**Kick-off: emergency delivery drone**

A regional ambulance service wants to put defibrillators and medicines beside a patient before the ambulance arrives. It will run trial stations and buy about 20 aircraft a year. We are to build a fixed-wing drone that takes off and lands vertically.

**Task**
- Carry 2 kg in the service's standard case, 300 x 210 x 100 mm. A bystander takes the case out without tools, and the aircraft flies home empty.
- Reach a patient 20 km away within ten minutes of cruise. Fly back on the same charge, with three minutes of hover in all and 15% of the charge left.
- Weigh no more than 10 kg ready to fly without the case.

**Fits and ratings**
- The stations' chargers give a nominal 44.4 V through XT60 plugs, and charge the aircraft where it stands.
- The flight permit is being applied for with 12.5 kW of installed motor rating.
- Ready to fly, the aircraft must stand inside a shelter 2.0 m wide and 1.8 m deep.

**Loads and surroundings**
- 4 g in a turn or gust with the case aboard.
- Landings at 1.5 m/s of sink on grass or asphalt.
- Light rain, -10 to 35 C.

**Safety**
- One pull by hand must cut power to every rotor, with the hand at least 200 mm from any rotor. The pilot must be able to do the same by radio.

**Cost**
- Parts below 12,000 euros an aircraft at this volume, and no more than 3,000 euros of tooling for the whole programme. The shape will change after the first season, so money sunk in tools would be lost.

Processes and suppliers are open. Tell me early if a target can't be held.

The designer's answer:

**There and back on one pack**

With the case aboard the target is 12 kg. A plain multicopter would be simpler than the fixed-wing machine asked for, so I first check that the wing earns its place. Four 432 mm rotors hovering at 12 kg take about 1.9 kW: 29 N each gives 266 W of ideal power, divided by 0.65 for the rotor and 0.85 for motor and controller. Ten minutes of that, and ten at 10 kg on the way home, are about 570 Wh, before any drag at 120 km/h, landings or reserve. A pack of 44.4 V and 13.5 Ah holds 600 Wh and already weighs 2.6 kg. A wing has to carry the cruise.

Tilting rotors would use the same motors twice, but every tilt joint would carry lift, leads and a single point of failure. I choose four fixed lift rotors and one pusher. Five equal 2.5 kW motors make up the 12.5 kW, and only one motor type has to be stocked.

I take 1,800 mm of nominal span. The wing has about 0.45 m², so at 145 km/h it needs a lift coefficient of only 0.3. At that speed induced drag is about 2 N of an estimated 22 N, so stretching the wing to the shelter's limit would save a few tenths of a newton and add mass.

Cruise takes 22 N x 40.3 m/s = 890 W at the air, or about 1.3 kW from the pack. The pusher motor gives 0.037 N m per ampere (260 rpm/V). Cruise needs about 1.15 N m and 31 A, and the motor is rated at 1.2 N m. Going faster would use up that rating, so 145 km/h is the ceiling.

**One closed frame for rotors, tail and legs**

A tail on the fuselage alone would leave the lift motors on four separate arms. Instead two 35 x 33 mm carbon booms, 800 mm apart, carry the motors and run back to the tail fins, which are also the rear legs. Two sloping tail panels close the frame to the hull. At 400 mm from the centre, the rotor discs clear the hull by more than 60 mm.

The lift path is motor, mount, boom, boom cross, spar. The spars are swept 15 degrees and meet under the payload floor in a bent aluminium brace of 20 x 3 mm tube. At 4 g and 13.1 kg (I come back to that mass), each half wing lifts 257 N. Ignoring the relief from the wings' own weight, the brace sees about 97 N m, which over 597 mm³ is 162 MPa, against about 275 MPa for 6061-T6. Just outboard of the brace the 22 x 20.1 mm spar stands alone with 71 N m over 317 mm³, or 224 MPa. A carbon tube should bear that, but I'll proof-load the joint.

The case lies 20 mm from the rotors' middle. Taking out 2 kg moves the balance point by about 4 mm, so the empty flight home stays in trim. The pack goes as far into the nose as it fits. The balance point still ends only about 5% of the mean chord ahead of the neutral point. Before release that margin must be worked out more closely, with the case in and out, and the tail panels enlarged if it is any smaller.

The nose foot stands 275 mm ahead of the rotors' middle and the tail feet 805 mm behind it, so the nose leg takes 805/1,080, three quarters of a landing. It gets an 8 mm microcellular pad and two flanged bulkheads.

**A pusher that nearly touches the grass**

A 17 inch pusher on the raised stern clears the ground by 9 mm with its blades open. Longer legs would add mass, and a smaller propeller would cost cruise efficiency. I let the blades fold: the motor brakes before landing, the air blows them aft, and light wave springs keep them there. At 9,500 rpm a 19 g blade pulls about 1.8 kN, so each turns on a 6 mm shoulder screw in a lined bush, at 1,800/(6 x 8) = 37.5 MPa.

Ailerons and tail flaps have 10 mm wing servos and equal 22 mm arms. An aileron at full throw in cruise needs about 0.2 N m, and the servo is rated at 0.4.

**Shells without moulds**

A laminate shell would be lighter and stiffer. It would also need moulds for hull, wings, tail and fins, which 3,000 euros will not buy, and they would be scrap after one season. I sinter the shells in PA12, 0.9 to 1.4 mm thick over most of their area, and let bought carbon tubes carry the main bending. Sintering gives ribs, sleeves, screw posts and cable ways free of charge. It asks for holes that let the powder out, and for joints that forgive scatter: the tail cone takes its pegs in slots, and each screwed hull cover has one round hole and one slot.

The hull is split into four bonded lengths, none over 375 mm, and the outer wings have separate tips. Crosses and motor mounts are turned and milled. Flat pieces such as cooling plates, servo lids and bus bars are cut by laser.

**Current and leads**

Each controller limits its motor to 57 A, so all five could ask for 285 A. The pack and its plug bear 300 A for 10 s, and after that the flight controller holds the sum to 150 A. Three copper bars share the current out. A solid-state switch between two of them conducts only while the arming plug is in and the radio's stop contact is shut.

The controllers sit on plates flush in the wing and belly skins, where the air cools them. The lift motors' phase leads run inside the booms, with slack coiled so that a plug can be drawn out at the motor.

**Building and service**

Brace, spars and hull are bonded first, then inner wings, saddles with their crosses, booms, fins and tail panels. Grooved pins clock the mounts while the glue is wet. Controllers, motors and decks follow. Each outer wing plugs in and is held by one screw. The pack is charged through a socket in the flank. With the nose cover off, it lifts out after two straps and three plugs.

**Check against the brief**

The changes called for below aren't yet in the model that follows; the arming plug's move and the closer sum of the stability margin hold up its release.

- Case of 2 kg: fits between end stops 301 mm apart and foam chocks 210 mm apart, with about 3 mm under the hatch even if its corners are square. A finger latch and two hook-and-loop straps open by hand. Met.
- 20 km in ten minutes: 8.3 minutes at 145 km/h. It rests on estimated drag, so to be tested.
- Return with 15% left: 360 Wh of cruise and 110 Wh of hover leave 22%. To be tested, also at -10 C, where the cells give less.
- 10 kg without the case: missed. The pieces come to 10.4 kg and the leads to 0.7 kg, with paint and glue on top, so take-off is at least 13.1 kg. That is the price of nylon shells. To shed over 1.1 kg, wings and tail must be worked out as hot-wired foam under thin laminate, which needs no moulds. If that falls short, will the service fund a moulded hull or accept the excess?
- 44.4 V, XT60 and 12.5 kW: 12 cells of 3.7 V in series, an XT60 socket in the flank and 5 x 2.5 kW. Met.
- Shelter: 1.81 m of 2.0 m over the tip lamps and 1.62 m of 1.8 m from a front blade to the folded pusher. Met.
- 4 g: the brace works out, at 162 of 275 MPa. The spar's 224 MPa must still be set against its maker's figure for strength, and the bonded joints are to be tested.
- 1.5 m/s landing: to be drop-tested, nose leg first, also to see that the pusher's blades stay folded.
- Cut-off: one pull or the radio stop opens the same switch and cuts every rotor. Met. The plug's ring is 229 mm from the nearest disc, but a hand from the side passes between two discs 378 mm apart, so it comes within 200 mm of them. Missed. The plug must move to a wing tip, at least 900 - 400 - 216 = 284 mm from any disc, at the cost of two more leads through that wing. Still to be worked out are their way through the boom cross, whose window is crowded, and through the wing plug, whose five poles are taken: a contact that shakes open there would stop every rotor in flight.
- Rain and temperature: the hull has foam seals and drains but isn't watertight. To be tested.
- Cost: not costed. Mould-free shells, bought tubes and one motor type serve it, but parts must still be priced against 12,000 euros and glue jigs against 3,000.

The weak spots are the mass, the small stability margin, the pusher's 9 mm over the ground, and four lift rotors with no spare if one stops in hover. That fall could hit the patient, so by the flight manual the aircraft comes down at least as far from people as it hovers high, and the bystander walks over for the case. A camera ahead of the nose leg shows the pilot, by way of the modem, whether the spot is clear. Its lens sees at least 45 degrees to each side of straight down, so the picture reaches as far out as the aircraft hovers high. On the ground it sees only grass, so by the same manual the aircraft takes off for home only once the ambulance crew has cleared that distance round it and told the pilot.

design.py (build123d, millimetres) builds the pieces and their assembly, and ends with product, the parts list, where each made piece names the folder of its shop programs. Part 1 of 5:

FILE: design.py
"""Fixed-wing VTOL emergency drone: four lift rotors on two booms, a pusher, and a payload bay under a hinged hatch.

Aircraft frame: x to the pilot's left, y aft, z up; the origin lies between the four rotors, on the level of the booms.
"""

import functools
import math
from bisect import bisect
from itertools import accumulate

from build123d import *


# ---- Stance on the three fins
PITCH, BOOM_HEIGHT = 3, 130
TAIL_FOOT, NOSE_FOOT, FOOT_T, FIN_FLOOR = (805, 56, 10), (-275, 90, 26), 8, 4  # pads: y, length, width; the nose's is the spring of a landing

# ---- Fuselage: y, half width, keel, crown, widest line, fullness above it and below it
HULL = [(-482, 0, 20, 20, 20, 2.1, 2.2), (-474, 33, 1, 46, 24, 2.1, 2.3), (-450, 67, -17, 74, 31, 2.1, 2.4), (-400, 103, -31, 103, 39, 2.1, 2.5),
        (-320, 129, -38, 125, 45, 2.1, 2.6), (-200, 144, -37, 135, 47, 2.25, 2.6), (-60, 147, -34, 134, 46, 2.45, 3), (100, 145, -33, 130, 45, 2.6, 3.4),
        (230, 134, -30, 122, 43, 2.4, 3.4), (400, 104, -18, 110, 43, 2.3, 2.8), (560, 73, 0, 97, 47, 2.2, 2.3), (680, 49, 14, 88, 51, 2, 2), (765, 29, 24, 82, 53, 2, 2)]
NOSE, STERN, NOSE_Z, PUSHER_Z = HULL[0][0], HULL[-1][0], HULL[0][4], HULL[-1][4]
SEAM, SEAM_GAP, COVER_GAP, HATCH_FRONT = 52, 1, 1, -212
HATCH_REAR = 160
HULL_JOINTS = (-158, 215, 480)
SKIN, FAIRING_SKIN, RIM_T, FRAME_T, FRAME_DEPTH = 1, 1.9, 2, 1.2, 12
NOSE_FRAMES, CENTRE_FRAMES, REAR_FRAMES, DECK_FRAMES, CONE_FRAMES = (-400, -320, -240), (-70, 30, 125), (312,), (340,), (560,)
BULKHEADS, BULKHEAD_T, BULKHEAD_FLANGE, BULKHEAD_OPENING = NOSE_FRAMES[1:], 2, 14, [(80, -10), (116, SEAM)]  # carry the nose leg
COVER_FRAMES, SPINE_Z, NOSE_TONGUE_Y = (-330,), (68, 100), NOSE + 31
FIN_VENTS, FIN_VENT_D, PACK_STOP_W, PACK_STOP_H, STOP_GUSSET = (-350, -280, -214), 24, 90, 16, 14
DRAIN_D, DRAIN_AFT, FIN_DRAIN_Y = 3, 4.5, -332  # a drain behind each frame, since it stands nose down
LONGERON_X, LONGERON_Z, LONGERON_Y, LONGERON_TUBE = 125, 28, (-243, 230), (8, 6)
CONE_PEGS, PEG_D, PEG_L = [(-80, 30, 0), (80, 30, 0), (0, -3, 90)], 5, 5  # x, z, and the slope of its slot in the cone: those in the flanks set height and roll, the one in the keel the middle
SLOT_TRAVEL = 1.4  # what a slot is longer than wide: it takes up the scatter between two sintered pieces
GASKET_INSET, GASKET_T, HINGE_SEAL, HINGE_SEAL_X = (3, 8), 1.5, (9, 22, 4.5), -8.3
LEDGE_INSET, LEDGE_L, EAVES, SEAL_W = (2, 3.2), 7.5, 8, 5  # the hatch's skin shuts down on tape on a ledge of each cover
DISH_Y, DISH, DECK_VENT_AT, DECK_VENT_D = -228, (44, 12, 1.5), (58, 412), 4  # the thumb's dish in the nose cover, and the avionics' vent
LUG_X, LUG_REACH, LUG_T, TONGUE_W, TONGUE_REACH = 116, 11, 3, 28, 6  # hold the nose cover and the deck cover
GLUE_GAP, SLEEVE_WALL, JOINER_DOUBLER = 0.2, 1.2, 0.8  # the sleeve is stouter where the wing joiner bears
TUBE_GAP, LEAD_IN = 0.4, 0.5  # play of a long tube in its sintered bores, and the chamfer on tubes and mouths

# ---- Aerofoil rows: x, leading edge y and z, trailing edge y, thickness, camber, rise of the trailing edge, cant
WING = [(169, -217, -11, 117, 45, 8, 0, 0), (874, 47, 8, 190, 19, 3, 0, 0)]
WING_ROOT = [(85, -335, 14, 235, 78, 0, 4, 0), (112, -298, 5, 220, 74, 1, 8, 0), (134, -258, -3, 188, 64, 5, 10, 0), (152, -231, -9, 146, 52, 7, 5, 0), WING[0]]
WINGLET = [WING[1], (890, 52, 9, 191, 17, 2, 0, 10), (899, 62, 13, 191, 12, 1, 0, 50), (900, 100, 26, 191, 8, 0, 0, 84), (899, 134, 36, 191, 5, 0, 0, 90), (899, 168, 41, 191, 3, 0, 0, 90)]
TAIL = [(75, 614, 33, 778, 23, 3, 7, 0), (368, 616, 3, 784, 22, 3, 4, 0)]
TAIL_ROOT = [(12, 550, 41, 745, 48, 0, 9, 0), (36, 574, 37, 768, 42, 1, 9, 0), (56, 602, 34, 776, 29, 2, 8, 0), TAIL[0]]
TAIL_FIN = [TAIL[1], (384, 607, 1, 792, 22, 2, 4, -12), (397, 596, -7, 806, 23, 1, 2, -50), (400, 611, -26, 822, 21, 0, 0, -85), (400, 647, -52, 836, 18, 0, 0, -90),
            (400, 704, -108, 854, 16, 0, 0, -90), (400, 770, -178, 862, 13, 0, 0, -90)]
NOSE_FIN = [(0, -394, -18, -162, 122, 0, 0, -90), (0, -381, -45, -164, 90, 0, 0, -90), (0, -368, -70, -170, 65, 0, 0, -90), (0, -352, -95, -178, 44, 0, 0, -90), (0, -335, -120, -187, 28, 0, 0, -90)]
ROOT_X, SADDLE_W, EDGE_T, TIP_LAMP_AT = WING[0][0], 42, 1, (903, 122, 20)
BLISTER_X, BLISTER_SIZE = 889, (28, 15)  # covers the lamp's lead on the winglet's inner face
FIN_WEBS = [((680, -20), (795, -178)), ((750, -20), (825, -178))]  # stiffen the tail legs: y and z at the top and at the foot
TIP_X = 780  # the outer wing is printed in two lengths
TIP_SKIN, TAIL_FIN_SKIN, TAIL_ROOT_SKIN, SOCKET_WALL = 1.15, 1.2, 1.4, 1.3
WING_SKIN, RIB_T, END_RIB_T, RIB_DEPTH = 0.9, 1, 2, 5
INNER_RIBS, OUTER_RIBS, TAIL_RIBS = (194, 275, 356), (478, 540, 602, 690, 735), (200, 255, 310)
SADDLE_NOTCHES, NOTCH_SIZE = (-100, 26), (62, 18)  # y, length and width: no feather edge where the boom comes out of the skin
NOTCH_FLARE = [(16, -140), (16, -122), (8, -83)]  # half width, y: the notch underneath widens as the skin rises to the leading edge
FRONT_WINDOW, REAR_WINDOW, FAIRING_ROOM_X = (112, -181, -8, 32, 20), (118, -42, -4, 36, 22), 100  # cable ways in the roots: x from, y, z, length, height
AILERON_RIBS, FLAP_RIBS, SADDLE_FLOOR = (1, 1), (0, 3), (-73, 67)  # ribs inboard and outboard of the horn; y from and to
TAIL_LEAD_AT, TIP_LEAD_AT, FIN_VENT_AT, FLAP_VENT_AT = (32, 2), (-30, 0), (50, 2), (6, 0)  # aft of and above the spar or hinge

# ---- Spars: telescoping carbon tubes, outside and inside diameter, and the x at which they start and end
SPAR_Y, SWEEP, DIHEDRAL = -28, 15, 1.3
INNER_SPAR, JOINER, OUTER_SPAR = (22, 20.1, 24, 417), (20, 16.1, 290, 590), (16, 14, 540, 802)
TAIL_SPAR, TAIL_SPAR_SHARE, SPAR_PLUG = (10, 8, 3, 412), 0.24, (3, 8)
TAIL_BOSS = (22, 40)  # diameter in the middle, and taper each way: it carries the tail's bending from the end of one spar to the other
BRACE_D, BRACE_WALL, BRACE_R, BRACE_LEG, ROOT_SLEEVE_X = 20, 3, 80, 90, 124
PLUG_FLOAT, WIRE_ROOM = 2, (12.4, 5.6)  # play round the wing's plug, and the way behind its socket
PLUG_BACK_PLAY, PLUG_BACK_T, PLUG_WINDOW = 0.5, 3, (10.5, 4.5)  # a wall in the outer wing pushes the plug home and keeps it there; only the leads pass it
WING_NOSE, WING_KEY, WING_POLES, WING_PITCH, WING_PIN_D = (12.4, 5, 7), 1.6, 5, 2.5, 1  # the nose lacks two corners, so that it goes in one way only
WING_PLUG, PLUG_AFT, LOCK_AFT, LOCK_TONGUE, LOCK_X, LOCK_WALL = (14, 7, 12), -38, 68, (18, 10), 434, 3

# ---- Booms, pods and lift rotors
BOOM_X, ROTOR_Y, BOOM_D = 400, 405, 35
BOOM_BORE, SPIGOT_D, SPIGOT_L, SPIGOT_CHAMFER, STUB_END = 33, 32.9, 35, 0.6, 590
BOOM_PIN, BOOM_PIN_HEAD, BOOM_PIN_AT = (3, 4), (5.2, 1.7), SPIGOT_L / 2  # ISO 8746; one in each tube's end clocks cross, mount and pod
CROSS_L, CROSS_BORE, CROSS_WINDOW = 112, 30, (37, 26, 14)  # window: from the spar, length, height
MOUNT_SHOULDER, MOUNT_NOTCH, MOUNT_NOSE, MOUNT_BORE, MOUNT_FLOOR, FLAT_L, FLAT_W = 40, 30, 24, 30, 27, 44, 12
REAR_SHELF_R, REAR_BORE_END, THROAT_D = 3, 35, 22  # the rear mount carries the tail leg: its bores stop short of the shelf, the aft one blind against rain, and only a throat passes the leads
SHELF_Z, SHELF_T, KEEL_Z, KEEL_W, LAMP_SCREW_Y, LAMP_LEAD_Y, LAMP_LEAD_HOLE_D = -3, 5, -16, 12, 18, 24.5, 6
POD_D, POD_WALL, COLLAR_D, COLLAR_L, POD_BLEND = 63, 1.6, 38.5, 79, 7
FRONT_POD_RIM, FRONT_POD_HEM = [(-34, 5), (0, 14), (40, 20.5)], [(-34, -18), (0, -23), (40, -22)]
REAR_POD_RIM, REAR_POD_HEM = [(-40, 22), (0, 15), (40, 22)], [(-40, -21.5), (0, -21), (40, -21.5)]
FIN_SOCKET = [(COLLAR_D / 2, STUB_END), (15.5, 660), (5, 735)]  # radius, y
FIN_BLEND_R, FIN_BLEND_Y, FIN_BLEND_DEPTH = 170, 545, 12  # the leg's leading edge sweeps into the underside of the socket
FIN_BLEND = [(-5, 14), (8, 13), (21, 10), (34, 6.5), (47, 3.5)]  # degrees along that arc, half width
LENS_D, LENS_Z, LENS_CHAMFER = 59, -25, 1
LENS_WALL, LENS_BOSS_D = 1.6, 9.5
LAMP_BOARD_D, LAMP_SOCKET_AT, BOARD_T, BOARD_HOLE_D = 50, (9, 3), 1.6, 3.2
MOTOR_D, MOTOR_H = 56, 28
MOTOR_PCD, ADAPTER_PCD, PROP_PCD, PILOT_D = 30, 18, 12, 4  # four M4 in the base, four M3 and two M3 in the bell
SHAFT_D, BEARING_D, BEARING_W, BEARING_Z, STATOR_D, STATOR_Z, SLOTS, POLES = 6, 15, 5, (3, 15.5), 50, (7, 20), 24, 28
PHASE_PITCH, PHASE_SEAT, MOTOR_HOLE_D = 5.2, (0, 52, 3.7), 11.5  # the three leads leave the base side by side, and their plug lies in the mount's bore
COIL_R, COIL_Z, COIL_RAMP, FRONT_COIL, REAR_COIL = 11.6, 1.2, 5, (-88, -326, 22), (40, 322, 26)  # 90 mm or more of slack in a motor's lead, wound in its boom: y from and to, sixths of a turn
HUB_D, HUB_H, PROP_WASHER_T = 24, 8, 2
LIFT_BLADE = [(7, -8, 4.5, 8, 6, 0, -1, 0), (30, -12, 5, 12, 5, 0.5, -3, 0), (55, -17, 6.5, 21, 3.6, 1.2, -7.5, 0), (85, -17, 7, 24, 3, 1.4, -8, 0), (125, -15, 7, 20, 2.4, 1.2, -6, 0),
              (170, -11, 6.5, 14, 1.8, 0.8, -3.5, 0), (204, -7, 6, 9, 1.3, 0.4, -1.6, 0), (216, -2, 5.5, 6, 1, 0.2, -0.8, 0)]  # 17 x 5.8 inch
ROTORS = {"front left": (1, -1, 72), "rear left": (1, 1, 57), "front right": (-1, -1, -51), "rear right": (-1, 1, 12)}  # side, end, angle at rest

# ---- Pusher: a 17 x 10 inch propeller of two folding blades in a yoke. It runs only in the air; braked before the landing, its blades are blown aft,
# and wave washers keep them there, clear of the ground. Their stop lies 11 degrees short of the dead centre, so that spinning always opens both. They are drawn open.
PUSHER_ANGLE, YOKE_HUB_D, YOKE_W, YOKE_T, PIVOT_R, YOKE_REACH, BLADE_ROOT_W = 40, 28, 16, 12, 26, 33, 8
PUSHER_BLADE = [(10, -3.8, -0.5, 3.8, 10, 0, 1, 0), (22, -10, -4, 8, 7, 0, 8, 0), (48, -13, -6.3, 10, 4.6, -0.9, 12.6, 0), (80, -14, -5.4, 14, 3.6, -1.2, 10.7, 0), (112, -14, -4, 13, 2.8, -1, 7.9, 0),
                (150, -12, -2.3, 8, 2.1, -0.7, 4.6, 0), (182, -8, -1.3, 5, 1.5, -0.3, 2.5, 0), (190, -5, -0.8, 3, 1, -0.2, 1.5, 0)]
BLADE_EYE_D, BLADE_ROOT_L, BLADE_EDGE_R, FORK_W, FORK_R = 14, 13, 2, 9.1, 2.5
FORK_FLOOR, BLADE_FOLD = 7.35, (-3, 93)  # from the pivot; the root's heel meets this floor when the blade leans forward, and its back when it is folded
PIVOT_D, PIVOT_HEAD, PIVOT_THREAD, PIVOT_RELIEF = 6, (10, 4.5, 3), (5, 9.5), (3.9, 2)  # ISO 7379 shoulder screw, as long as the yoke is wide; a blade pulls 1.8 kN
BLADE_BUSH = (8, PIVOT_D, BLADE_ROOT_W)  # ISO 3547
CUP_D, CUP_L, CUP_BORE, CUP_FLANGE, CUP_FLOOR, CUP_SCREW_Z, CUP_SCREWS, LEAD_R, LEAD_HOLE_D = 52, 16, 46, 2, 3, 9, (90, 210, 330), 15.5, 14  # the lead's hole passes the motor's plug
LEAD_SLEEVE = (LEAD_HOLE_D, 10.5, 20)  # stays on the pusher's leads behind their plug, and keeps them from chafing in the cup's floor
ADAPTER_D, ADAPTER_T, STUD_D, STUD_L, DRIVE_PIN_R = 26, 8, 8, 26, 9  # M8 stud
ADAPTER_COUNTERBORE, PILOT_DEPTH, STUD_TAP_DEPTH, RUNNING_FIT = (6, 3.5), 6, 9, 0.03
DRIVE_PIN, PIN_SEAT_D, PIN_HOLE_D = (3, 16), 2.97, 3.1  # 0.03 tight in the adapter, free in the yoke
STUD_RELIEF = (ADAPTER_T + YOKE_T - 2, 2.5, 6.2)  # height, width, diameter
SPINNER_L, SPINNER_LAND, SPINNER_BORE, SPINNER_FLOOR, SPINNER_NOSE_R, SPINNER_ARC = 19, 5, 18, STUD_L - YOKE_T + 0.5, 6, 18

# ---- Control surfaces: x from, x to, share of the chord ahead of the hinge, x and y of the servo arm
AILERON_PLAN, FLAP_PLAN = (480, 765, 0.76, 624, -3), (92, 354, 0.74, 121, 686)  # lengths and hinge lines
AILERON_WIRE, FLAP_WIRE, GUIDE_D, GRIP = (59, 12), (12, 44), 4.4, (6, 7)  # reach past each end; the pocket in which pliers draw the wire
THROW, ARM_L = 20, 22
WIRE_D, WIRE_PLAY, WIRE_SEAT, FLAP_GAP, FLAP_SKIN = 2, 0.6, 12, 0.7, 0.9
BUSH, BALL_PLAY = (3.5, 2.04, 3), 0.02  # a plain bearing in each end of a flap and of its cove carries the wire
ARM_T, ARM_W, HORN_T = 2.5, 6, 3
SERVO_BOX, SERVO_FRONT, SERVO_LUGS, SERVO_LUG_T = (30, 10, 35), 7.3, [(-18.5, 14), (18.5, 14), (0, 46)], 1.5  # 10 mm wing servo
LID_W, LID_SPAN, LID_T, BALL_D, BALL_L, PLATE_T = 46, (-1, 51), 1, 4.8, 5, 1.5
HORN_OUTLINE = [(-3, -ARM_L + 1.8), (3, -6), (3, 0), (20, 0), (20, -5), (2.6, -ARM_L - 2.3)]

# ---- Hatch
HINGE_X, HINGE_Y, HINGE_W, HINGE_PIN_D, LEAF_T = 150, (-177, 5), 22, 3, 1.5
KNUCKLE_W, KNUCKLE_PLAY, KNUCKLE_RELIEF, LEAF_HOLES, LEAF_HOLE_PITCH, LEAF_MARGIN, HATCH_OPEN = 5.5, 0.1, 3.5, (16, 23), 12, 5, 151
TAB_AT, TAB_SIZE, TAB_ANGLE, TAB_SEAT = (8, -55), (42, 30, 1.5), 27, 10
LATCH_Y, LATCH_TRAVEL, BOLT_W, BOLT_H, BOLT_Z, BOLT_TAIL, TROUGH_L, TROUGH_W, LATCH_COVER_T = -26, 5.5, 12, 11, 36, 24, 31, 30, 1
HOOK_POST, HOOK_REACH, HOOK_H, LIP_T, BUTTON_PROUD, LATCH_SCREWS = (-BOLT_TAIL, -15), 5, 10, 3.5, 6, [(-23, -11), (-23, 11)]
HOOK_SLOPE = (-0.2, 0.65)  # root and tip of the hook over the shut lip: it catches before the tape is squeezed, and draws the hatch down
HATCH_PEGS, HATCH_PEG, PEG_HOLE_D = [(-11, -11), (-11, 11)], (4.5, 14), 5  # keep the lip under the hook
SPRING_D, SPRING_WIRE, SPRING_COILS, SPRING_FREE, SPRING_POCKET, SPRING_Z, RELIEF_D = 5, 0.5, 10, 25, 11, 41, 3.2
REED_Y, REED_INSET, REED_SIZE, MAGNET, MAGNET_OFFSET = 60, 13, (4, 16, 4), (6, 3), 5  # the magnet lies over one blade, off the reed's dead middle

# ---- Payload bay, battery and electrics
PAYLOAD, PAYLOAD_Y, PAYLOAD_STRAPS = (210, 300, 100), -20, (-62, 30)
FLOOR_Z, FLOOR_HALF, FLOOR_Y, DECK_T, CHOCK = 5, 114, (-180, 140), 2, (56, 8, 10)
END_STOP, STOP_SCREW_PITCH, STOP_PLAY, PAYLOAD_STOP_X, PACK_STOP_X = (30, 9, 25), 18, 0.5, 75, 56
CHOCK_Y, FLOOR_WINDOWS, TRAY_WINDOWS = (-105, 78), ((98, 96, 2, 3), (88, 86, 12)), ((58, 56, 2, 2), (50, 48, 8))  # windows: grid and size
FLOOR_POSTS = [(side * 109, y) for side in (1, -1) for y in (-142, -15, 122)]
FLOOR_PROP, STRAP_WAY = (4, 19), 2  # a rib ahead of two frames carries the floor's middle strip, and is notched for a strap
PACK, PACK_Y, PACK_STRAPS, STRAP_W, STRAP_T = (142, 132, 72), -344, (-365, -302), 20, 1.2  # 36 cells 21700, 12 in series, as far forward as the nose lets them
TRAY_Z, TRAY_OUTLINE = -10, [(62, -411), (94, -345), (102, -280), (102, -182)]
TRAY_POSTS = [(side * x, y) for side in (1, -1) for x, y in ((85, -336), (94, -224))]
BUS_Y, BUS_X, BUS_WIDTH, BUS_H, BUS_T, BUS_W, BAR_SCREW_Y, BUS_RIB = -200, (-96, 80), 38, 6, 2, 13, 10, 1.6
BUS_COVER_H, BUS_COVER_WALL, BUS_CORNERS = 5.7, 1.2, (4, 9)  # corner screws: from the block's ends and from its middle
# Plugs: thickness, width and height of the socket, height of the plug, pitch and diameter of the pins
QS8, XT90, XT60, PLUG_NOSE, PIN_L = (16, 33, 22, 18, 16, 6), (10, 21, 17, 11, 11, 4.4), (8, 16, 14, 9, 7.2, 3.5), 9, 4
MT60, LOOP_PLUG, PULL_RING = (13, 9, 14, 9), (10, 7, 13, 10), (26, 20, 3)  # round plugs: diameter of body and nose, height of socket and plug
OUTLETS = {"pack": -78, "board": -58, "front right": -15, "rear right": 2, "pusher": 19, "rear left": 36, "front left": 53}  # x
BARS = {"minus": (1, -88, 70, (-66.5, -24.5, 64)), "plus": (-1, -39, 70, (-24.5, 64)), "feed": (-1, -88, -42, (-66.5,))}  # side, x from, x to, x of the screws
SWITCH, SWITCH_AT, SWITCH_TAB, SWITCH_TAB_PITCH = (44, 40, 16), (-40.5, -240), (9, 16, 1.5), 14  # its tabs bridge the feed bar and the plus bar
ARMING_AT, CHARGE_AT, AIR_SENSOR_AT = (-147, 10, 41), (-136, -285, 26), (82, -283)  # the arming plug lies midway between the rotors
CHARGE_LINK_AT, HOLDER_WALL, HOLDER_DEPTH = (-118, -262, 30), 2.5, 9  # the pack's charge lead plugs into a socket that stands in a holder on the flank
MONITOR_PORT = (-38, 58, 10, 5)  # the socket for the pack's monitor: x, y, length, width
ESC, ESC_PLATE, ESC_SCREWS, PLATE_SCREWS = (70, 34, 15), (142, 50), 40, (110, 40)  # 80 A controller on its cooling plate
ESC_PLUG_ROOM = (136, 28)  # passes the controller with both plugs in and a full bend of the leads behind each
ESC_X, ESC_AFT, PUSHER_ESC_Y = 275, 42, 401
SHELF_LEVEL, SHELF_OUTLINE = 0, [(92, 150), (92, 280), (78, 333)]  # avionics shelf
SHELF_POSTS = [(side * x, y) for side in (1, -1) for x, y in ((82, 159), (70, 324))]
CONTROLLER, CONTROLLER_AT, DAMPER, PORT_ROWS, SOCKET_H = (44, 95, 17), (-2, 218), (14, 14, 5), (30, 42), 5
POWER_BOARD, POWER_BOARD_AT, BOARD_HOLES, STANDOFF_D, STANDOFF_H = (110, 58), (61, 220), (102, 50), 4.2, 8
BOARD_INLET, BOARD_SENSE, BOARD_EDGE = (-49, 0), (-46, 14), 24.5  # the sockets on the power board
BOARD_OUTLETS = {"rear left lamp": -42, "front left lamp": -33.5, "front right lamp": -25, "rear right lamp": -16.5, "left servos": -5, "right servos": 9,
                 "backup": 21.5, "modem": 30, "controller": 40.5}
MODEM, RECEIVER, RADIO = (48, 80, 16), (50, 40, 12), (50, 30, 12)
MODEM_AT, MODEM_WINDOW, FUSE_AT, FUSE = (24, -244), (62, 32, 6), (72, -250), (12, 30, 14)  # on the battery tray
RECEIVER_AT, RADIO_AT, RANGER_Y, RANGER = (-38, 306), (38, 306), 268, (36, 22, 13)
CAMERA_Y, CAMERA, CAMERA_LENS = -440, (19, 19, 10), (12, 10)  # looks straight down, clear of the nose leg; its lens (diameter, length) reaches through the skin
SHELF_WINDOWS = {POWER_BOARD_AT: (40, 104), CONTROLLER_AT: (40, 56), (0, RANGER_Y + 10): (16, 16), (-55, 220): (56, 104), RECEIVER_AT: (34, 26), RADIO_AT: (34, 18)}

# ---- Antennas and probes: x and y on the skin
DOME_Y, DOME_D, DOME_H = (425, 712), 30, 6
ROD_AT, ROD_SIZE, ROD_RAKE = (85, 275), (5, 67, 28), 14
WHIP_AT, WHISKER_AT, WHIP_SIZE, WHISKER_L = (28, 180), (92, -235), (1.4, 28), 16
BUTTON_AT, PITOT_D, PITOT_L = (96, 308), 4.5, 53
WHISKER_LEAN, BUTTON_LEAN = 30, 40
STEM_D, STEM_L = 6, 9
NIPPLE, NIPPLE_PITCH, AIRWAY_D = (2, 8), 3.5, 1  # total and static pressure each have a nipple and a hose
STATIC_AT, STATIC_HEAD = (375, 36), (9, 1)  # y and z of a flush port in each flank, where the air on the skin has the pressure of the free stream
TEE_AT, TEE = (0, 329), (8, 6, 8)  # joins the two ports, so that a sideslip cancels

# ---- Leads: battery (8 AWG), speed controllers (12 AWG), three phases (12 AWG), servo feeds (18 AWG), servos, board, signals and coax, hoses
MAIN_D, POWER_D, PHASE_D, FEED_D, LOOM_D, LEAD_D, SIGNAL_D, HOSE_D, BEND = 6.5, 4.5, 10.2, 4.8, 3, 2.5, 2, 3, 3.4
CORE_SHARE = {1: 1, 2: 0.48, 3: 0.44}  # of a lead's diameter, by the number of its cores

# ---- Standard parts: head diameter, head height and key size by thread
BUTTON_HEAD = {3: (5.7, 1.65, 2), 4: (7.6, 2.2, 2.5)}
CAP_HEAD = {2: (3.8, 2, 1.5), 3: (5.5, 3, 2.5)}
PAN_HEAD = {2.2: (4.2, 1.8), 2.9: (5.5, 2.4)}
LOCK_NUT = {5: (8, 4.7, 6.2), 8: (13, 6.8, 9.2)}
PIVOT_WASHER, STUD_WASHER, CLIP_T = (10, 5.3, 1), (16, 8.4, 1.6), 0.7  # ISO 7089 M5 and M8; DIN 6799
WAVE_WASHER = (10, 6.2, 0.7)
CLEARANCE = {2: 2.4, 2.2: 2.5, 2.9: 3.2, 3: 3.4, 4: 4.5}
COUNTERSINK_D = 6.8  # ISO 10642 M3
PILOT_HOLE = {2.2: 1.7, 2.9: 2.3}
INSERT_L = {3: 4, 4: 6}

CARBON_DENSITY = 0.00155  # grams a cubic millimetre

FAR, GRID = 1000, 24
UP, DOWN, AFT, AHEAD, LEFT, RIGHT = Vector(0, 0, 1), Vector(0, 0, -1), Vector(0, 1, 0), Vector(0, -1, 0), Vector(1, 0, 0), Vector(-1, 0, 0)
STANDING = (Align.CENTER, Align.CENTER, Align.MIN)
ADD, CUT, KEEP = Mode.ADD, Mode.SUBTRACT, Mode.INTERSECT


# ======== Lines of the hull and the aerofoils

def sin(degrees):
    return math.sin(math.radians(degrees))


def cos(degrees):
    return math.cos(math.radians(degrees))


def fair(stations, rows, at):
    """The row at a station, on fair curves that pass through the given rows and never overshoot them."""
    k = min(max(bisect(stations, at) - 1, 0), len(stations) - 2)

    def rate(i):
        return [(b - a) / (stations[i + 1] - stations[i]) for a, b in zip(rows[i], rows[i + 1])]

    def slope(i):
        return [2 * p * q / (p + q) if p * q > 0 else 0 for p, q in zip(rate(max(i - 1, 0)), rate(min(i, len(stations) - 2)))]

    h = stations[k + 1] - stations[k]
    t = (at - stations[k]) / h
    return [(1 + 2 * t) * (1 - t) ** 2 * a + t * (1 - t) ** 2 * h * p + t * t * (3 - 2 * t) * b + t * t * (t - 1) * h * q for a, b, p, q in zip(rows[k], rows[k + 1], slope(k), slope(k + 1))]


def hull_row(y, inset=0):
    """Half width, keel, crown, widest line and fullness at y, so far inside the skin."""
    def row(at):
        return fair([math.sqrt(r[0] - NOSE) for r in HULL], [r[1:] for r in HULL], math.sqrt(max(at - NOSE, 0)))

    near = [(row(y + inset * sin(a)), inset * cos(a)) for a in (range(-85, 90, 5) if inset else [0])]
    return min(r[0] - d for r, d in near), max(r[1] + d for r, d in near), min(r[2] - d for r, d in near), *row(y)[3:]


def on_hull(x, y, side=1):
    """The point of the skin above (1) or below (-1) x, y."""
    half, keel, crown, widest, above, below = hull_row(y)
    height, n = (crown - widest, above) if side > 0 else (keel - widest, below)
    return Vector(x, y, widest + height * (1 - abs(x / half) ** n) ** (1 / n))


def on_flank(y, z):
    """The point of the left skin at y, z, below the widest line."""
    half, keel, _, widest, _, below = hull_row(y)
    return Vector(half * (1 - ((widest - z) / (widest - keel)) ** below) ** (1 / below), y, z)


def hull_section(y, inset):
    """Points at even steps round the left half of the section at y, from keel to crown."""
    half, keel, crown, widest, above, below = hull_row(y, inset)
    fine = []
    for angle in range(-90, 91):
        height, n = (crown - widest, above) if angle > 0 else (widest - keel, below)
        r = (abs(cos(angle)) ** n + abs(sin(angle)) ** n) ** (-1 / n)
        fine.append(Vector(half * r * cos(angle), y, widest + height * r * sin(angle)))
    run = [0, *accumulate((b - a).length for a, b in zip(fine, fine[1:]))]
    spots = [(bisect(run, s := run[-1] * k / GRID) - 1, s) for k in range(1, GRID)]
    return [fine[0], *(fine[i] + (fine[i + 1] - fine[i]) * ((s - run[i]) / (run[i + 1] - run[i])) for i, s in spots), fine[-1]]


@functools.cache
def hull_body(y, inset=0):
    """A length of the fuselage as one solid, or what lies so far inside its skin."""
    first, last = math.sqrt(max(y[0] - NOSE - inset, 1)), math.sqrt(y[1] - NOSE - inset)
    sections = [hull_section(NOSE + inset + (first + (last - first) * k / GRID) ** 2, inset) for k in range(GRID + 1)]
    left = Face.make_surface_from_array_of_points(sections, tol=0.05, min_deg=3, max_deg=3)
    ends = [Face(Wire([edge, edge.mirror(Plane.YZ)])) for edge in left.edges() if edge.center().X > 1]
    return Solid(Shell([left, left.mirror(Plane.YZ), *ends])).fix()


def foil_lines(row, share):
    """Height of the mean line and half the thickness, at a share of the chord."""
    thick, camber, rise = row[4:7]
    form = 0.2969 * math.sqrt(share) - 0.126 * share - 0.3516 * share ** 2 + 0.2843 * share ** 3 - 0.1036 * share ** 4  # NACA four-digit
    return rise * share + camber * 6.25 * share * (1 - share) / (1 + 1.25 * share), 5 * thick * form + EDGE_T / 2 * share


def foil(row, inset=0):
    """The aerofoil of a row, or the room so far inside it."""
    x, front, z, back, cant = *row[:4], row[7]
    plane, chord = Plane((x, front, z), AFT, (cos(cant), 0, sin(cant))), back - front
    last = max(k / 500 for k in range(501) if foil_lines(row, k / 500)[1] > inset + 0.8) if inset else 1
    first = 1.5 * inset / chord
    points = []
    for k in range(-10, 11):
        share = (last - first) * (1 - cos(9 * k))
        mean = foil_lines(row, first + share)[0]
        half = foil_lines(row, share / last)[1] * (1 - inset / foil_lines(row, 0.3)[1]) if inset else foil_lines(row, share)[1]
        if inset and abs(k) > 1:
            half = foil_lines(row, first + share)[1] - inset * math.hypot(1, (foil_lines(row, first + share)[1] - foil_lines(row, first + share - 0.002)[1]) / (0.002 * chord))
        points.append(plane.from_local_coords(((first + share) * chord, mean + math.copysign(half, k), 0)))
    return Wire([Edge.make_spline(points, parameters=list(range(21))), Edge.make_line(points[-1], points[0])])


def row_at(rows, x):
    t = (x - rows[0][0]) / (rows[1][0] - rows[0][0])
    return [a + (b - a) * t for a, b in zip(*rows)]


def straight(rows, start, end, inset=0):
    """A length of a straight-tapered panel, or the room inside it."""
    return Solid.make_loft([foil(row_at(rows, x), inset) for x in (start, end)], ruled=True)


def curved(rows, count, inset=0, sections=None):
    """A fairing, fin, winglet or blade through its rows, or the room inside its first sections."""
    run = [0, *accumulate(math.hypot(b[0] - a[0], b[2] - a[2], (b[1] - a[1]) / 3) for a, b in zip(rows, rows[1:]))]
    return Solid.make_loft([foil(fair(run, rows, run[-1] * k / (count - 1)), inset) for k in range(sections or count)])


def on_chord(rows, x, share, side=0):
    """The point on the mean line (0), the upper (1) or the lower skin (-1) of a straight panel."""
    row = row_at(rows, x)
    mean, half = foil_lines(row, share)
    return Vector(x, row[1] + share * (row[3] - row[1]), row[2] + mean + side * half)


def under(rows, x, y):
    row = row_at(rows, x)
    return on_chord(rows, x, (y - row[1]) / (row[3] - row[1]), -1)


# ======== Places

def spanwise(origin, way):
    """A frame with z along a spar or hinge, x aft and y up."""
    return Plane(origin, UP.cross(way), way)


def station(frame, x, aft=0):
    """How far along a spanwise frame its line, or one so far aft of it, reaches x."""
    return (x - frame.origin.X - aft * frame.x_dir.X) / frame.z_dir.X


def facing(origin, way):
    return Plane(origin, z_dir=way).location


def flipped(point):
    return Vector(-Vector(point).X, Vector(point).Y, Vector(point).Z)


def both(places, even_in="y"):
    """Places on the left, then their twins on the right, for a piece that is symmetric along the axis named."""
    planes = [Plane(place) for place in places]
    x, z = -1 if even_in == "x" else 1, -1 if even_in == "z" else 1
    return [*places, *(Plane(flipped(p.origin), flipped(p.x_dir) * x, flipped(p.z_dir) * z).location for p in planes)]


def plate_seat(skin, centre, way):
    """The frame of a cooling plate that lies flush in a lower skin: x along the plate, z inward, the origin on its inner face."""
    across = UP.cross(way)
    a, b, c, d = (skin(*tuple(centre + way * (i * ESC_PLATE[0] / 2) + across * (j * ESC_PLATE[1] / 2))[:2]) for i, j in ((-1, -1), (1, -1), (1, 1), (-1, 1)))
    inward = (c - a).cross(d - b).normalized()
    return Plane((a + b + c + d) / 4 + inward * (PLATE_T + 0.3), inward.cross(a + b - c - d), inward).location


class Control:
    """Hinge line, servo bay and parallel linkage of a flap on a straight panel, in frames with x aft, y up and z outboard."""

    def __init__(self, rows, start, end, share, arm_x, arm_y, reach):
        first, last = (on_chord(rows, x, share) for x in (start, end))
        self.hinge, self.length = spanwise(first, last - first), (last - first).length
        self.radii = [foil_lines(row_at(rows, x), share)[1] for x in (start, end)]
        self.edge = [self.hinge.to_local_coords(on_chord(rows, x, 1)) for x in (start, end)]
        foot = self.hinge.to_local_coords(under(rows, arm_x, arm_y))
        corners = [self.hinge.from_local_coords(foot + (u, 0, w)) for u in (-LID_W / 2, LID_W / 2) for w in LID_SPAN]
        a, b, c, d = (under(rows, p.X, p.Y).Z - p.Z for p in corners)
        shaft = foot + (0, max(a + c, b + d) / 2 + LID_T + SERVO_BOX[1] / 2, 0)
        self.frame, self.horn_at, self.rod_length = self.hinge.location, shaft.Z + (BALL_L + HORN_T) / 2, math.hypot(shaft.X, shaft.Y)
        self.arm = self.frame * Pos(shaft)
        self.servo = self.arm * Rot(0, 0, math.degrees(math.atan((c + d - a - b) / 2 / LID_W)))
        self.lid = self.servo * Pos(0, -SERVO_BOX[1] / 2, 0) * Rot(90, 0, 0)
        self.lid_screws = [self.lid * Pos(u, w, LID_T) for u, w in SERVO_LUGS]
        self.horn = self.frame * Pos(0, 0, self.horn_at)
        self.balls = [self.arm * Pos(0, -ARM_L, 0), self.frame * Pos(0, -ARM_L, shaft.Z)]
        self.ball_screws = [ball * Pos(0, 0, -BALL_L / 2) * Rot(180, 0, 0) for ball in self.balls]
        self.rod = self.balls[0] * Rot(0, 0, math.degrees(math.atan2(-shaft.Y, -shaft.X)))
        self.wire, self.wire_length = self.frame * Pos(0, 0, -reach[0]), round(self.length) + sum(reach)
        self.flap_bushes = [self.frame * Pos(0, 0, w) for w in (0, self.length - BUSH[2])]
        self.cove_bushes = [self.frame * Pos(0, 0, w) for w in (-FLAP_GAP - BUSH[2], self.length + FLAP_GAP)]
        self.wire_way = 1 if reach[1] > reach[0] else -1
        self.grip = self.wire * (Pos(0, 0, self.wire_length) if self.wire_way > 0 else Rot(180, 0, 0))

    def radius(self, w):
        return self.radii[0] + (self.radii[1] - self.radii[0]) * w / self.length

    def section(self, w, inset=0):
        """The flap's round nose and straight flanks, or the room inside them."""
        tip = self.edge[0] + (self.edge[1] - self.edge[0]) * ((w - self.edge[0].Z) / (self.edge[1].Z - self.edge[0].Z))
        chord = math.hypot(tip.X, tip.Y)
        taper = math.degrees(math.asin((self.radius(w) - EDGE_T / 2) / chord))
        r = self.radius(w) - inset
        with BuildSketch(self.hinge.offset(w)) as sketch:
            with BuildLine():
                nose = ThreePointArc((r * sin(taper), r * cos(taper)), (-r, 0), (r * sin(taper), -r * cos(taper)))
                reach = (r - EDGE_T / 2) / sin(taper)
                Polyline(nose @ 0, (reach, EDGE_T / 2), (reach, -EDGE_T / 2), nose @ 1)
            add(make_face(mode=Mode.PRIVATE).rotate(Axis.Z, math.degrees(math.atan2(tip.Y, tip.X))))
        return sketch.sketch.face().outer_wire()

    def cove(self, w):
        """What the panel gives up to the flap."""
        r, lip = self.radius(w) + FLAP_GAP, -0.65 * self.radius(w)
        with BuildSketch(self.hinge.offset(w)) as sketch:
            with BuildLine():
                nose = ThreePointArc((lip, math.sqrt(r * r - lip * lip)), (-r, 0), (lip, -math.sqrt(r * r - lip * lip)))
                Polyline(nose @ 0, (lip, 25), (100, 25), (100, -25), (lip, -25), nose @ 1)
            make_face()
        return sketch.sketch.face().outer_wire()


STANCE = Pos(0, 0, BOOM_HEIGHT) * Rot(PITCH, 0, 0)
SOLES = STANCE.inverse() * Pos(0, 0, FOOT_T)
TAIL_FEET = both([SOLES * Pos(BOOM_X, TAIL_FOOT[0], -FOOT_T)])
NOSE_FEET = [SOLES * Pos(0, NOSE_FOOT[0], -FOOT_T)]
SADDLE = (BOOM_X - SADDLE_W / 2, BOOM_X + SADDLE_W / 2)
SPAR = spanwise((BOOM_X, SPAR_Y, 0), Vector(cos(SWEEP) * cos(DIHEDRAL), sin(SWEEP), cos(SWEEP) * sin(DIHEDRAL)))
TAIL_LINE = spanwise(root := on_chord(TAIL, TAIL[0][0], TAIL_SPAR_SHARE), on_chord(TAIL, TAIL[1][0], TAIL_SPAR_SHARE) - root)
BRACE_HALF_ANGLE = SPAR.z_dir.get_angle(LEFT)
BRACE = Plane(SPAR.offset(station(SPAR, 0)).origin, LEFT, LEFT.cross(SPAR.z_dir)).location
BRACE_END = BRACE_LEG + BRACE_R * sin(BRACE_HALF_ANGLE) / cos(BRACE_HALF_ANGLE)
CROSSES = [Pos(side * BOOM_X, SPAR_Y, 0) * Rot(0, 90 - side * (90 + DIHEDRAL), 0) for side in (1, -1)]
FRONT_BOOM = (MOUNT_SHOULDER - ROTOR_Y, SPAR_Y - CROSS_L / 2)
REAR_BOOM = (SPAR_Y + CROSS_L / 2, ROTOR_Y - MOUNT_SHOULDER)
TAIL_STUB = (ROTOR_Y + MOUNT_SHOULDER, STUB_END)
PLUG_FACE = SPAR.location * Pos(PLUG_AFT, 0, station(SPAR, SADDLE[1], PLUG_AFT) + WING_PLUG[2] + 2)
WING_PINS = GridLocations(WING_PITCH, 0, WING_POLES, 1).local_locations
LOCK = SPAR.location * Pos(LOCK_AFT, -LOCK_TONGUE[1] / 2, station(SPAR, LOCK_X, LOCK_AFT)) * Rot(90, 0, 0)
TIP_LAMP = facing(TIP_LAMP_AT, LEFT)
AILERON, FLAP = Control(WING, *AILERON_PLAN, AILERON_WIRE), Control(TAIL, *FLAP_PLAN, FLAP_WIRE)
CONTROLS = (AILERON, FLAP)

PODS = [Pos(side * BOOM_X, end * ROTOR_Y, 0) * Rot(0, 0, 90 + 90 * end) for side, end, _ in ROTORS.values()]
CROSS_PIN_Y, MOUNT_PIN_Y = CROSS_L / 2 + BOOM_PIN_AT, MOUNT_SHOULDER + BOOM_PIN_AT
CROSS_PIN_X = -round((SPIGOT_D + CROSS_BORE) / 4 * sin(DIHEDRAL), 2)  # the cross leans with the spar, and its pins stand plumb
BOOM_PINS = both([facing((BOOM_X, y, -BOOM_D / 2), DOWN) for y in (MOUNT_PIN_Y - ROTOR_Y, SPAR_Y - CROSS_PIN_Y, SPAR_Y + CROSS_PIN_Y, ROTOR_Y - MOUNT_PIN_Y)])
STERN_FACE = Plane((0, STERN, PUSHER_Z), RIGHT, AFT).location
MOTORS = [*(pod * Pos(0, 0, SHELF_Z) for pod in PODS), STERN_FACE * Pos(0, 0, CUP_FLANGE)]
PUSHER_LEAD = MOTORS[4] * Pos(LEAD_R, 0, -LEAD_SLEEVE[2])
PHASE_SEATS = [*(pod * facing(Vector(PHASE_SEAT) + AFT * MT60[3], AHEAD) for pod in PODS), PUSHER_LEAD * Pos(0, 0, -MT60[3])]
BELLS = [motor * Rot(0, 0, angle) for motor, angle in zip(MOTORS, [*(r[2] for r in ROTORS.values()), -PUSHER_ANGLE])]
PROPS = [bell * Pos(0, 0, MOTOR_H) for bell in BELLS]
YOKE = PROPS[4] * Pos(0, 0, ADAPTER_T)
BLADES = [YOKE * Rot(0, 0, angle) * Pos(PIVOT_R, 0, YOKE_T / 2) for angle in (0, 180)]
CUP_SCREW_SEATS = [STERN_FACE * Rot(0, 0, -angle) * Pos(hull_row(STERN)[0] + 0.8, 0, -CUP_SCREW_Z) * Rot(0, 90, 0) for angle in CUP_SCREWS]
MOTOR_HOLES = PolarLocations(MOTOR_PCD / 2, 4, 45).local_locations
VENT_HOLES = PolarLocations(LEAD_R, 3, 90, 270).local_locations
ADAPTER_HOLES = PolarLocations(ADAPTER_PCD / 2, 4, 45).local_locations
DRIVE_PINS = PolarLocations(DRIVE_PIN_R, 2, 90).local_locations
PROP_HOLES = PolarLocations(PROP_PCD / 2, 2, 90).local_locations
LAMP_HOLES = [Pos(0, side * LAMP_SCREW_Y) for side in (1, -1)]

WING_PLATES = [plate_seat(functools.partial(under, WING), SPAR.from_local_coords((aft, 0, station(SPAR, ESC_X, aft))), Vector(cos(SWEEP), sin(SWEEP))) for aft in (-ESC_AFT, ESC_AFT)]
BELLY_PLATE = plate_seat(functools.partial(on_hull, side=-1), Vector(0, PUSHER_ESC_Y), AFT)
PLATES = [*both(WING_PLATES), BELLY_PLATE]
PLATE_HOLES = GridLocations(*PLATE_SCREWS, 2, 2).local_locations
ESC_HOLES = GridLocations(ESC_SCREWS, 0, 2, 1).local_locations
ESC_INLET, ESC_OUTLET = (Plane((end * ESC[0] / 2, 0, ESC[2] / 2), UP, LEFT * end).location for end in (-1, 1))

HINGES = [Pos(HINGE_X, y, SEAM + SEAM_GAP / 2) for y in HINGE_Y]
KNUCKLE_R = HINGE_PIN_D / 2 + KNUCKLE_PLAY
LEAF_SEATS = [[hinge * Pos(-reach, side * LEAF_HOLE_PITCH / 2, -way * (KNUCKLE_R + LEAF_T)) * Rot(90 - 90 * way, 0, 0) for hinge in HINGES for side in (1, -1)]
              for reach, way in zip(LEAF_HOLES, (1, -1))]
LATCH = Pos(-round(hull_row(LATCH_Y)[0]), LATCH_Y, 0) * Rot(0, 0, 180)
TROUGH_TOP, HOOK_Z, HOOK_TIP = BOLT_Z + BOLT_H + 0.3, SEAM + SEAM_GAP + LIP_T, HOOK_POST[1] + HOOK_REACH
BOLT_RELIEFS = [(HOOK_POST[1], BOLT_Z + BOLT_H), (HOOK_POST[1], HOOK_Z + HOOK_SLOPE[0])]
BOLT_OUTLINE = [(HOOK_POST[0], BOLT_Z), (BUTTON_PROUD, BOLT_Z), (BUTTON_PROUD, BOLT_Z + BOLT_H), *BOLT_RELIEFS, (HOOK_TIP, HOOK_Z + HOOK_SLOPE[1]), (HOOK_TIP, HOOK_Z + HOOK_SLOPE[1] + 1),
                (HOOK_POST[1] - 0.5, HOOK_Z + HOOK_H), (HOOK_POST[0], HOOK_Z + HOOK_H)]
PEG_SEATS = [LATCH * Pos(*at, SEAM + SEAM_GAP) * Rot(180, 0, 0) for at in HATCH_PEGS]
SPRING_L = TROUGH_L + LATCH_COVER_T - BOLT_TAIL + SPRING_POCKET
REED = Pos(REED_INSET - hull_row(REED_Y)[0], REED_Y, SEAM)
MAGNET_SEAT = REED * Pos(0, MAGNET_OFFSET, SEAM_GAP)
TAB = Pos(on_hull(*TAB_AT)) * Rot(0, 0, 180) * Rot(0, -TAB_ANGLE, 0)
NOSE_LUGS, DECK_LUGS = ([Pos(side * LUG_X, y, SEAM) for side in (1, -1)] for y in (HATCH_FRONT + LUG_REACH, HATCH_REAR - LUG_REACH))
DOMES = [facing(on_hull(0, y) - UP * 1.5, (on_hull(0, y + 1) - on_hull(0, y - 1)).cross(RIGHT)) for y in DOME_Y]
DISH_SEAT = Pos(on_hull(DISH[0] / 2, DISH_Y) * 0.5 + on_hull(-DISH[0] / 2, DISH_Y) * 0.5)
ROD = facing(on_hull(*ROD_AT), (0, sin(ROD_RAKE), cos(ROD_RAKE)))
WHIP = facing(on_hull(*WHIP_AT), (0, sin(ROD_RAKE), cos(ROD_RAKE)))
WHISKERS = both([facing(on_hull(*WHISKER_AT), (sin(WHISKER_LEAN), 0, cos(WHISKER_LEAN)))])
BUTTON = facing(on_hull(*BUTTON_AT), (sin(BUTTON_LEAN), 0.1, cos(BUTTON_LEAN)))
PITOT = Plane((0, NOSE + 1, NOSE_Z), LEFT, AHEAD).location
NIPPLES = GridLocations(NIPPLE_PITCH, 0, 2, 1).local_locations
STATIC_SPOT = on_flank(*STATIC_AT)
STATIC_WAY = (on_flank(STATIC_AT[0] + 1, STATIC_AT[1]) - STATIC_SPOT).cross(on_flank(STATIC_AT[0], STATIC_AT[1] + 1) - STATIC_SPOT)
STATIC_PORTS = both([facing(STATIC_SPOT, STATIC_WAY) * Pos(0, 0, -STATIC_HEAD[1])])
TEE_BRANCHES = [facing(Vector(0, 0, TEE[2] / 2) + way * (TEE[0] / 2), way) for way in (LEFT, RIGHT, UP)]
ARMING, CHARGE = (Plane(at, AFT, RIGHT).location for at in (ARMING_AT, CHARGE_AT))
CHARGE_LINK = Pos(CHARGE_LINK_AT)
RANGER_SEAT = Pos(on_hull(0, RANGER_Y, -1) + UP * 4)
CAMERA_SEAT = Pos(on_hull(0, CAMERA_Y, -1) + UP * 7)
CONE_PEG_SEATS = [Plane((x, HULL_JOINTS[2], z), (cos(slope), 0, sin(slope)), AFT).location for x, z, slope in CONE_PEGS]

TRAY_TOP, FLOOR_TOP, SHELF_TOP = TRAY_Z + DECK_T, FLOOR_Z + DECK_T, SHELF_LEVEL + PLATE_T
BUS = Pos(0, BUS_Y, TRAY_TOP + BUS_H)
OUTLET_SIZES = {name: QS8 if name == "pack" else XT90 for name in OUTLETS}

PACK_SOCKET, *SOCKETS = (BUS * Pos(x, 0, BUS_T) for x in OUTLETS.values())
BAR_SCREWS = [Pos(x, side * BAR_SCREW_Y) for side, _, _, screws in BARS.values() for x in screws]
BUS_SCREWS, BUS_COVER_SCREWS = ([Pos(BUS_X[0] + BUS_CORNERS[0], way * BUS_CORNERS[1]), Pos(BUS_X[1] - BUS_CORNERS[0], -way * BUS_CORNERS[1])] for way in (1, -1))
SWITCH_SEAT, AIR_SENSOR, TEE_SEAT = Pos(*SWITCH_AT, TRAY_TOP), Pos(*AIR_SENSOR_AT, TRAY_TOP), Pos(*TEE_AT, SHELF_TOP)
BOARD = Pos(*POWER_BOARD_AT, SHELF_LEVEL + STANDOFF_H) * Rot(0, 0, 90)
BOARD_POSTS = [BOARD * hole for hole in GridLocations(*BOARD_HOLES, 2, 2).local_locations]
CHOCKS = [Pos(side * (PAYLOAD[0] + CHOCK[1]) / 2, y, FLOOR_TOP) * Rot(0, 0, 90) for side in (1, -1) for y in CHOCK_Y]
PAYLOAD_STOPS = [Pos(side * PAYLOAD_STOP_X, PAYLOAD_Y + end * ((PAYLOAD[1] + END_STOP[1]) / 2 + STOP_PLAY), FLOOR_TOP) for end in (1, -1) for side in (1, -1)]
PACK_STOPS = [Pos(side * PACK_STOP_X, PACK_Y + (PACK[1] + END_STOP[1]) / 2 + STOP_PLAY, TRAY_TOP) for side in (1, -1)]
STOP_HOLES = GridLocations(STOP_SCREW_PITCH, 0, 2, 1).local_locations
TRAY_SCREWS, FLOOR_SCREWS, SHELF_SCREWS = ([Pos(*post, top) for post in posts] for posts, top in ((TRAY_POSTS, TRAY_TOP), (FLOOR_POSTS, FLOOR_TOP), (SHELF_POSTS, SHELF_TOP)))
MODEM_SEAT, FUSE_SEAT = Pos(*MODEM_AT, TRAY_TOP) * Rot(0, 0, -90), Pos(*FUSE_AT, TRAY_TOP)
CONTROLLER_SEAT = Pos(*CONTROLLER_AT, SHELF_TOP + DAMPER[2])
DAMPER_PLACES = GridLocations(CONTROLLER[0] - DAMPER[0], CONTROLLER[1] - DAMPER[1], 2, 2).local_locations
SPRING_SEAT = facing((-TROUGH_L - LATCH_COVER_T, 0, SPRING_Z), LEFT)


# ======== Features that several pieces share

def block(x, y, z):
    return Solid.make_box(x[1] - x[0], y[1] - y[0], z[1] - z[0], Plane((x[0], y[0], z[0])))


def slab(y=(-FAR, FAR), z=(-FAR, FAR)):
    return block((-FAR, FAR), y, z)


def round_on(places, d, start, end, mode=ADD):
    """A boss or a bore along the z of each place."""
    with Locations(*(place * Pos(0, 0, start) for place in places)):
        Cylinder(d / 2, end - start, align=STANDING, mode=mode)


def square_on(places, x, y, z, mode=ADD):
    """A pad or a pocket between limits, in the frame of each place."""
    with Locations(*(place * Pos(x[0], y[0], z[0]) for place in places)):
        Box(x[1] - x[0], y[1] - y[0], z[1] - z[0], align=Align.MIN, mode=mode)


def slot_on(places, d, start, end, mode=ADD):
    """A bore along the z of each place, drawn out along its x."""
    for place in places:
        with BuildSketch(Plane(place).offset(start)) as slot:
            SlotOverall(d + SLOT_TRAVEL, d)
        extrude(slot.sketch, end - start, mode=mode)


def wide(size):
    return -size / 2, size / 2


def bays(start, end, ribs, rib_t, end_t):
    """From and to of each room between two end walls and the ribs."""
    faces = [start + end_t, *(rib + side * rib_t / 2 for rib in ribs for side in (-1, 1)), end - end_t]
    return list(zip(faces[::2], faces[1::2]))


def symmetric(half):
    return [*half, *((-x, y) for x, y in reversed(half))]


def mirrored(piece):
    with BuildPart() as twin:
        add(piece)
        mirror(about=Plane.YZ, mode=Mode.REPLACE)
    return twin.part


def insert_holes(places, thread):
    round_on(places, thread + 1, -INSERT_L[thread] - 2, 0)


def pilot_holes(places, thread, depth):
    round_on(places, PILOT_HOLE[thread], -depth, 0)


def lead_in(line, d, x, way):
    """The chamfer of a bore along a spanwise line, where it enters a rib's face at x, outboard (1) or inboard (-1)."""
    slant = line.z_dir - LEFT * line.z_dir.X
    rims = [(d / 2 + LEAD_IN - depth, Plane(line.offset(station(line, x + way * depth)).origin, slant, LEFT)) for depth in (-0.1, LEAD_IN + 0.1)]
    return Solid.make_loft([Wire([Edge.make_ellipse(r / line.z_dir.X, r, plane)]) for r, plane in rims], ruled=True)


def plate_frame(seats):
    """The flat frame and the four bosses that carry a cooling plate."""
    square_on(seats, wide(ESC_PLATE[0] + 4), wide(ESC_PLATE[1] + 4), (-8, 2))
    round_on([seat * hole for seat in seats for hole in PLATE_HOLES], 7, 0, 11)


def plate_recess(seats):
    square_on(seats, wide(ESC_PLATE[0] + 0.6), wide(ESC_PLATE[1] + 0.6), (-10, 0))
    square_on(seats, wide(ESC[0] + 6), wide(ESC[1] + 1), (-1, 12))
    square_on(seats, *map(wide, ESC_PLUG_ROOM), (-1, 12))
    pilot_holes([seat * hole * Rot(180, 0, 0) for seat in seats for hole in PLATE_HOLES], 2.9, 9.5)


def stem_boss(places):
    round_on(places, STEM_D + 5, -STEM_L, 5)


def stem_hole(places):
    round_on(places, STEM_D + GLUE_GAP, -STEM_L - 6, 8)


# ======== Fuselage

def hull_shell(y, z, frames, fairings=(), eaves=0):
    """A length of the hollow fuselage: skin, ring frames, and a rim where it ends at the seam. The skin may reach past its end frames as eaves."""
    with BuildPart() as shell:
        add(hull_body(y) & slab(z=z))
        for fairing in fairings:
            add(fairing)
        rooms = Part() + [slab(bay, (z[0] + RIM_T, z[1] - RIM_T)) for bay in bays(y[0] + eaves, y[1] - eaves, frames, FRAME_T, RIM_T)]
        if eaves:
            rooms += [slab((y[0] - 1, y[0] + eaves)), slab((y[1] - eaves, y[1] + 1))]
        add(hull_body(y, SKIN) & rooms, mode=CUT)
        add(hull_body((y[0] - 1, y[1] + 1), FRAME_DEPTH), mode=CUT)
    return shell.part


def arch(y, insets, z):
    """A band over the crown, between two depths under the skin, down to a height."""
    return (hull_body(y, insets[0]) - hull_body((y[0] - 1, y[1] + 1), insets[1])) & slab(z=(z, FAR))


def wing_roots(y):
    """The two hollow fairings that blend the wing into a length of the hull."""
    with BuildPart() as fairing:
        add(curved(WING_ROOT, 12) & slab(y))
        add(curved(WING_ROOT, 12, FAIRING_SKIN) & block((FAIRING_ROOM_X, ROOT_X - END_RIB_T), (y[0] + RIM_T, y[1] - RIM_T), (-FAR, FAR)), mode=CUT)
    return fairing.part, mirrored(fairing.part)


def root_windows(x, y, z, length, height):
    with BuildSketch(Plane.YZ.offset(x), Plane.YZ.offset(-ROOT_X - 1)) as ways:
        with Locations((y, z)):
            RectangleRounded(length, height, 7)
    extrude(ways.sketch, ROOT_X + 1 - x)


LONGERONS = both([facing((LONGERON_X, 0, LONGERON_Z), AFT)])


def longeron_lugs(stations):
    size = LONGERON_TUBE[0] + 4
    for y in stations:
        for x in ((LONGERON_X - size / 2, HINGE_X), (-HINGE_X, size / 2 - LONGERON_X)):
            square_on([Pos(0, 0, LONGERON_Z)], x, y, wide(size))


def drains(frames):
    round_on([Pos(on_hull(0, y + DRAIN_AFT, -1)) for y in frames], DRAIN_D, -3, 3)


def longeron_bores():
    round_on(LONGERONS, LONGERON_TUBE[0] + TUBE_GAP, LONGERON_Y[0] - 1, LONGERON_Y[1] + 1)


def cover_lugs(lugs, y, z):
    """Pads that reach from the rim to the screws of a cover."""
    for lug in lugs:
        square_on([Pos(0, lug.position.Y, SEAM)], sorted((math.copysign(LUG_X - 6, lug.position.X), math.copysign(HINGE_X, lug.position.X))), y, z)


def hinge_pad(hinge, z):
    square_on([hinge], (-LEAF_HOLES[z[0] > 0] - LEAF_MARGIN, 0), wide(HINGE_W + 5), z)


def hinge_recess(hinge, upper):
    square_on([hinge], (-LEAF_HOLES[upper] - LEAF_MARGIN - 1, 5), wide(HINGE_W + 0.6), wide(2 * (KNUCKLE_R + LEAF_T)))
    insert_holes([seat for seat in LEAF_SEATS[upper] if abs(seat.position.Y - hinge.position.Y) < HINGE_W], 3)


def bulkheads():
    """Two webs across the hull, flanged round their openings, on which the tray lies."""
    for y in BULKHEADS:
        add(slab((y - BULKHEAD_T / 2, y + BULKHEAD_T / 2), (-FAR, SEAM)))
        with BuildSketch(Plane.XZ.offset(-y)) as flange:
            offset(Polygon(*symmetric(BULKHEAD_OPENING), align=None, mode=Mode.PRIVATE), BULKHEAD_T, kind=Kind.INTERSECTION)
            with Locations((0, SEAM)):
                Rectangle(FAR, FAR, align=(Align.CENTER, Align.MIN), mode=CUT)
        extrude(flange.sketch, BULKHEAD_FLANGE / 2, both=True)
        with BuildSketch(Plane.XZ.offset(-y)) as opening:
            Polygon(*symmetric(BULKHEAD_OPENING), align=None)
        extrude(opening.sketch, BULKHEAD_FLANGE / 2, both=True, mode=CUT)
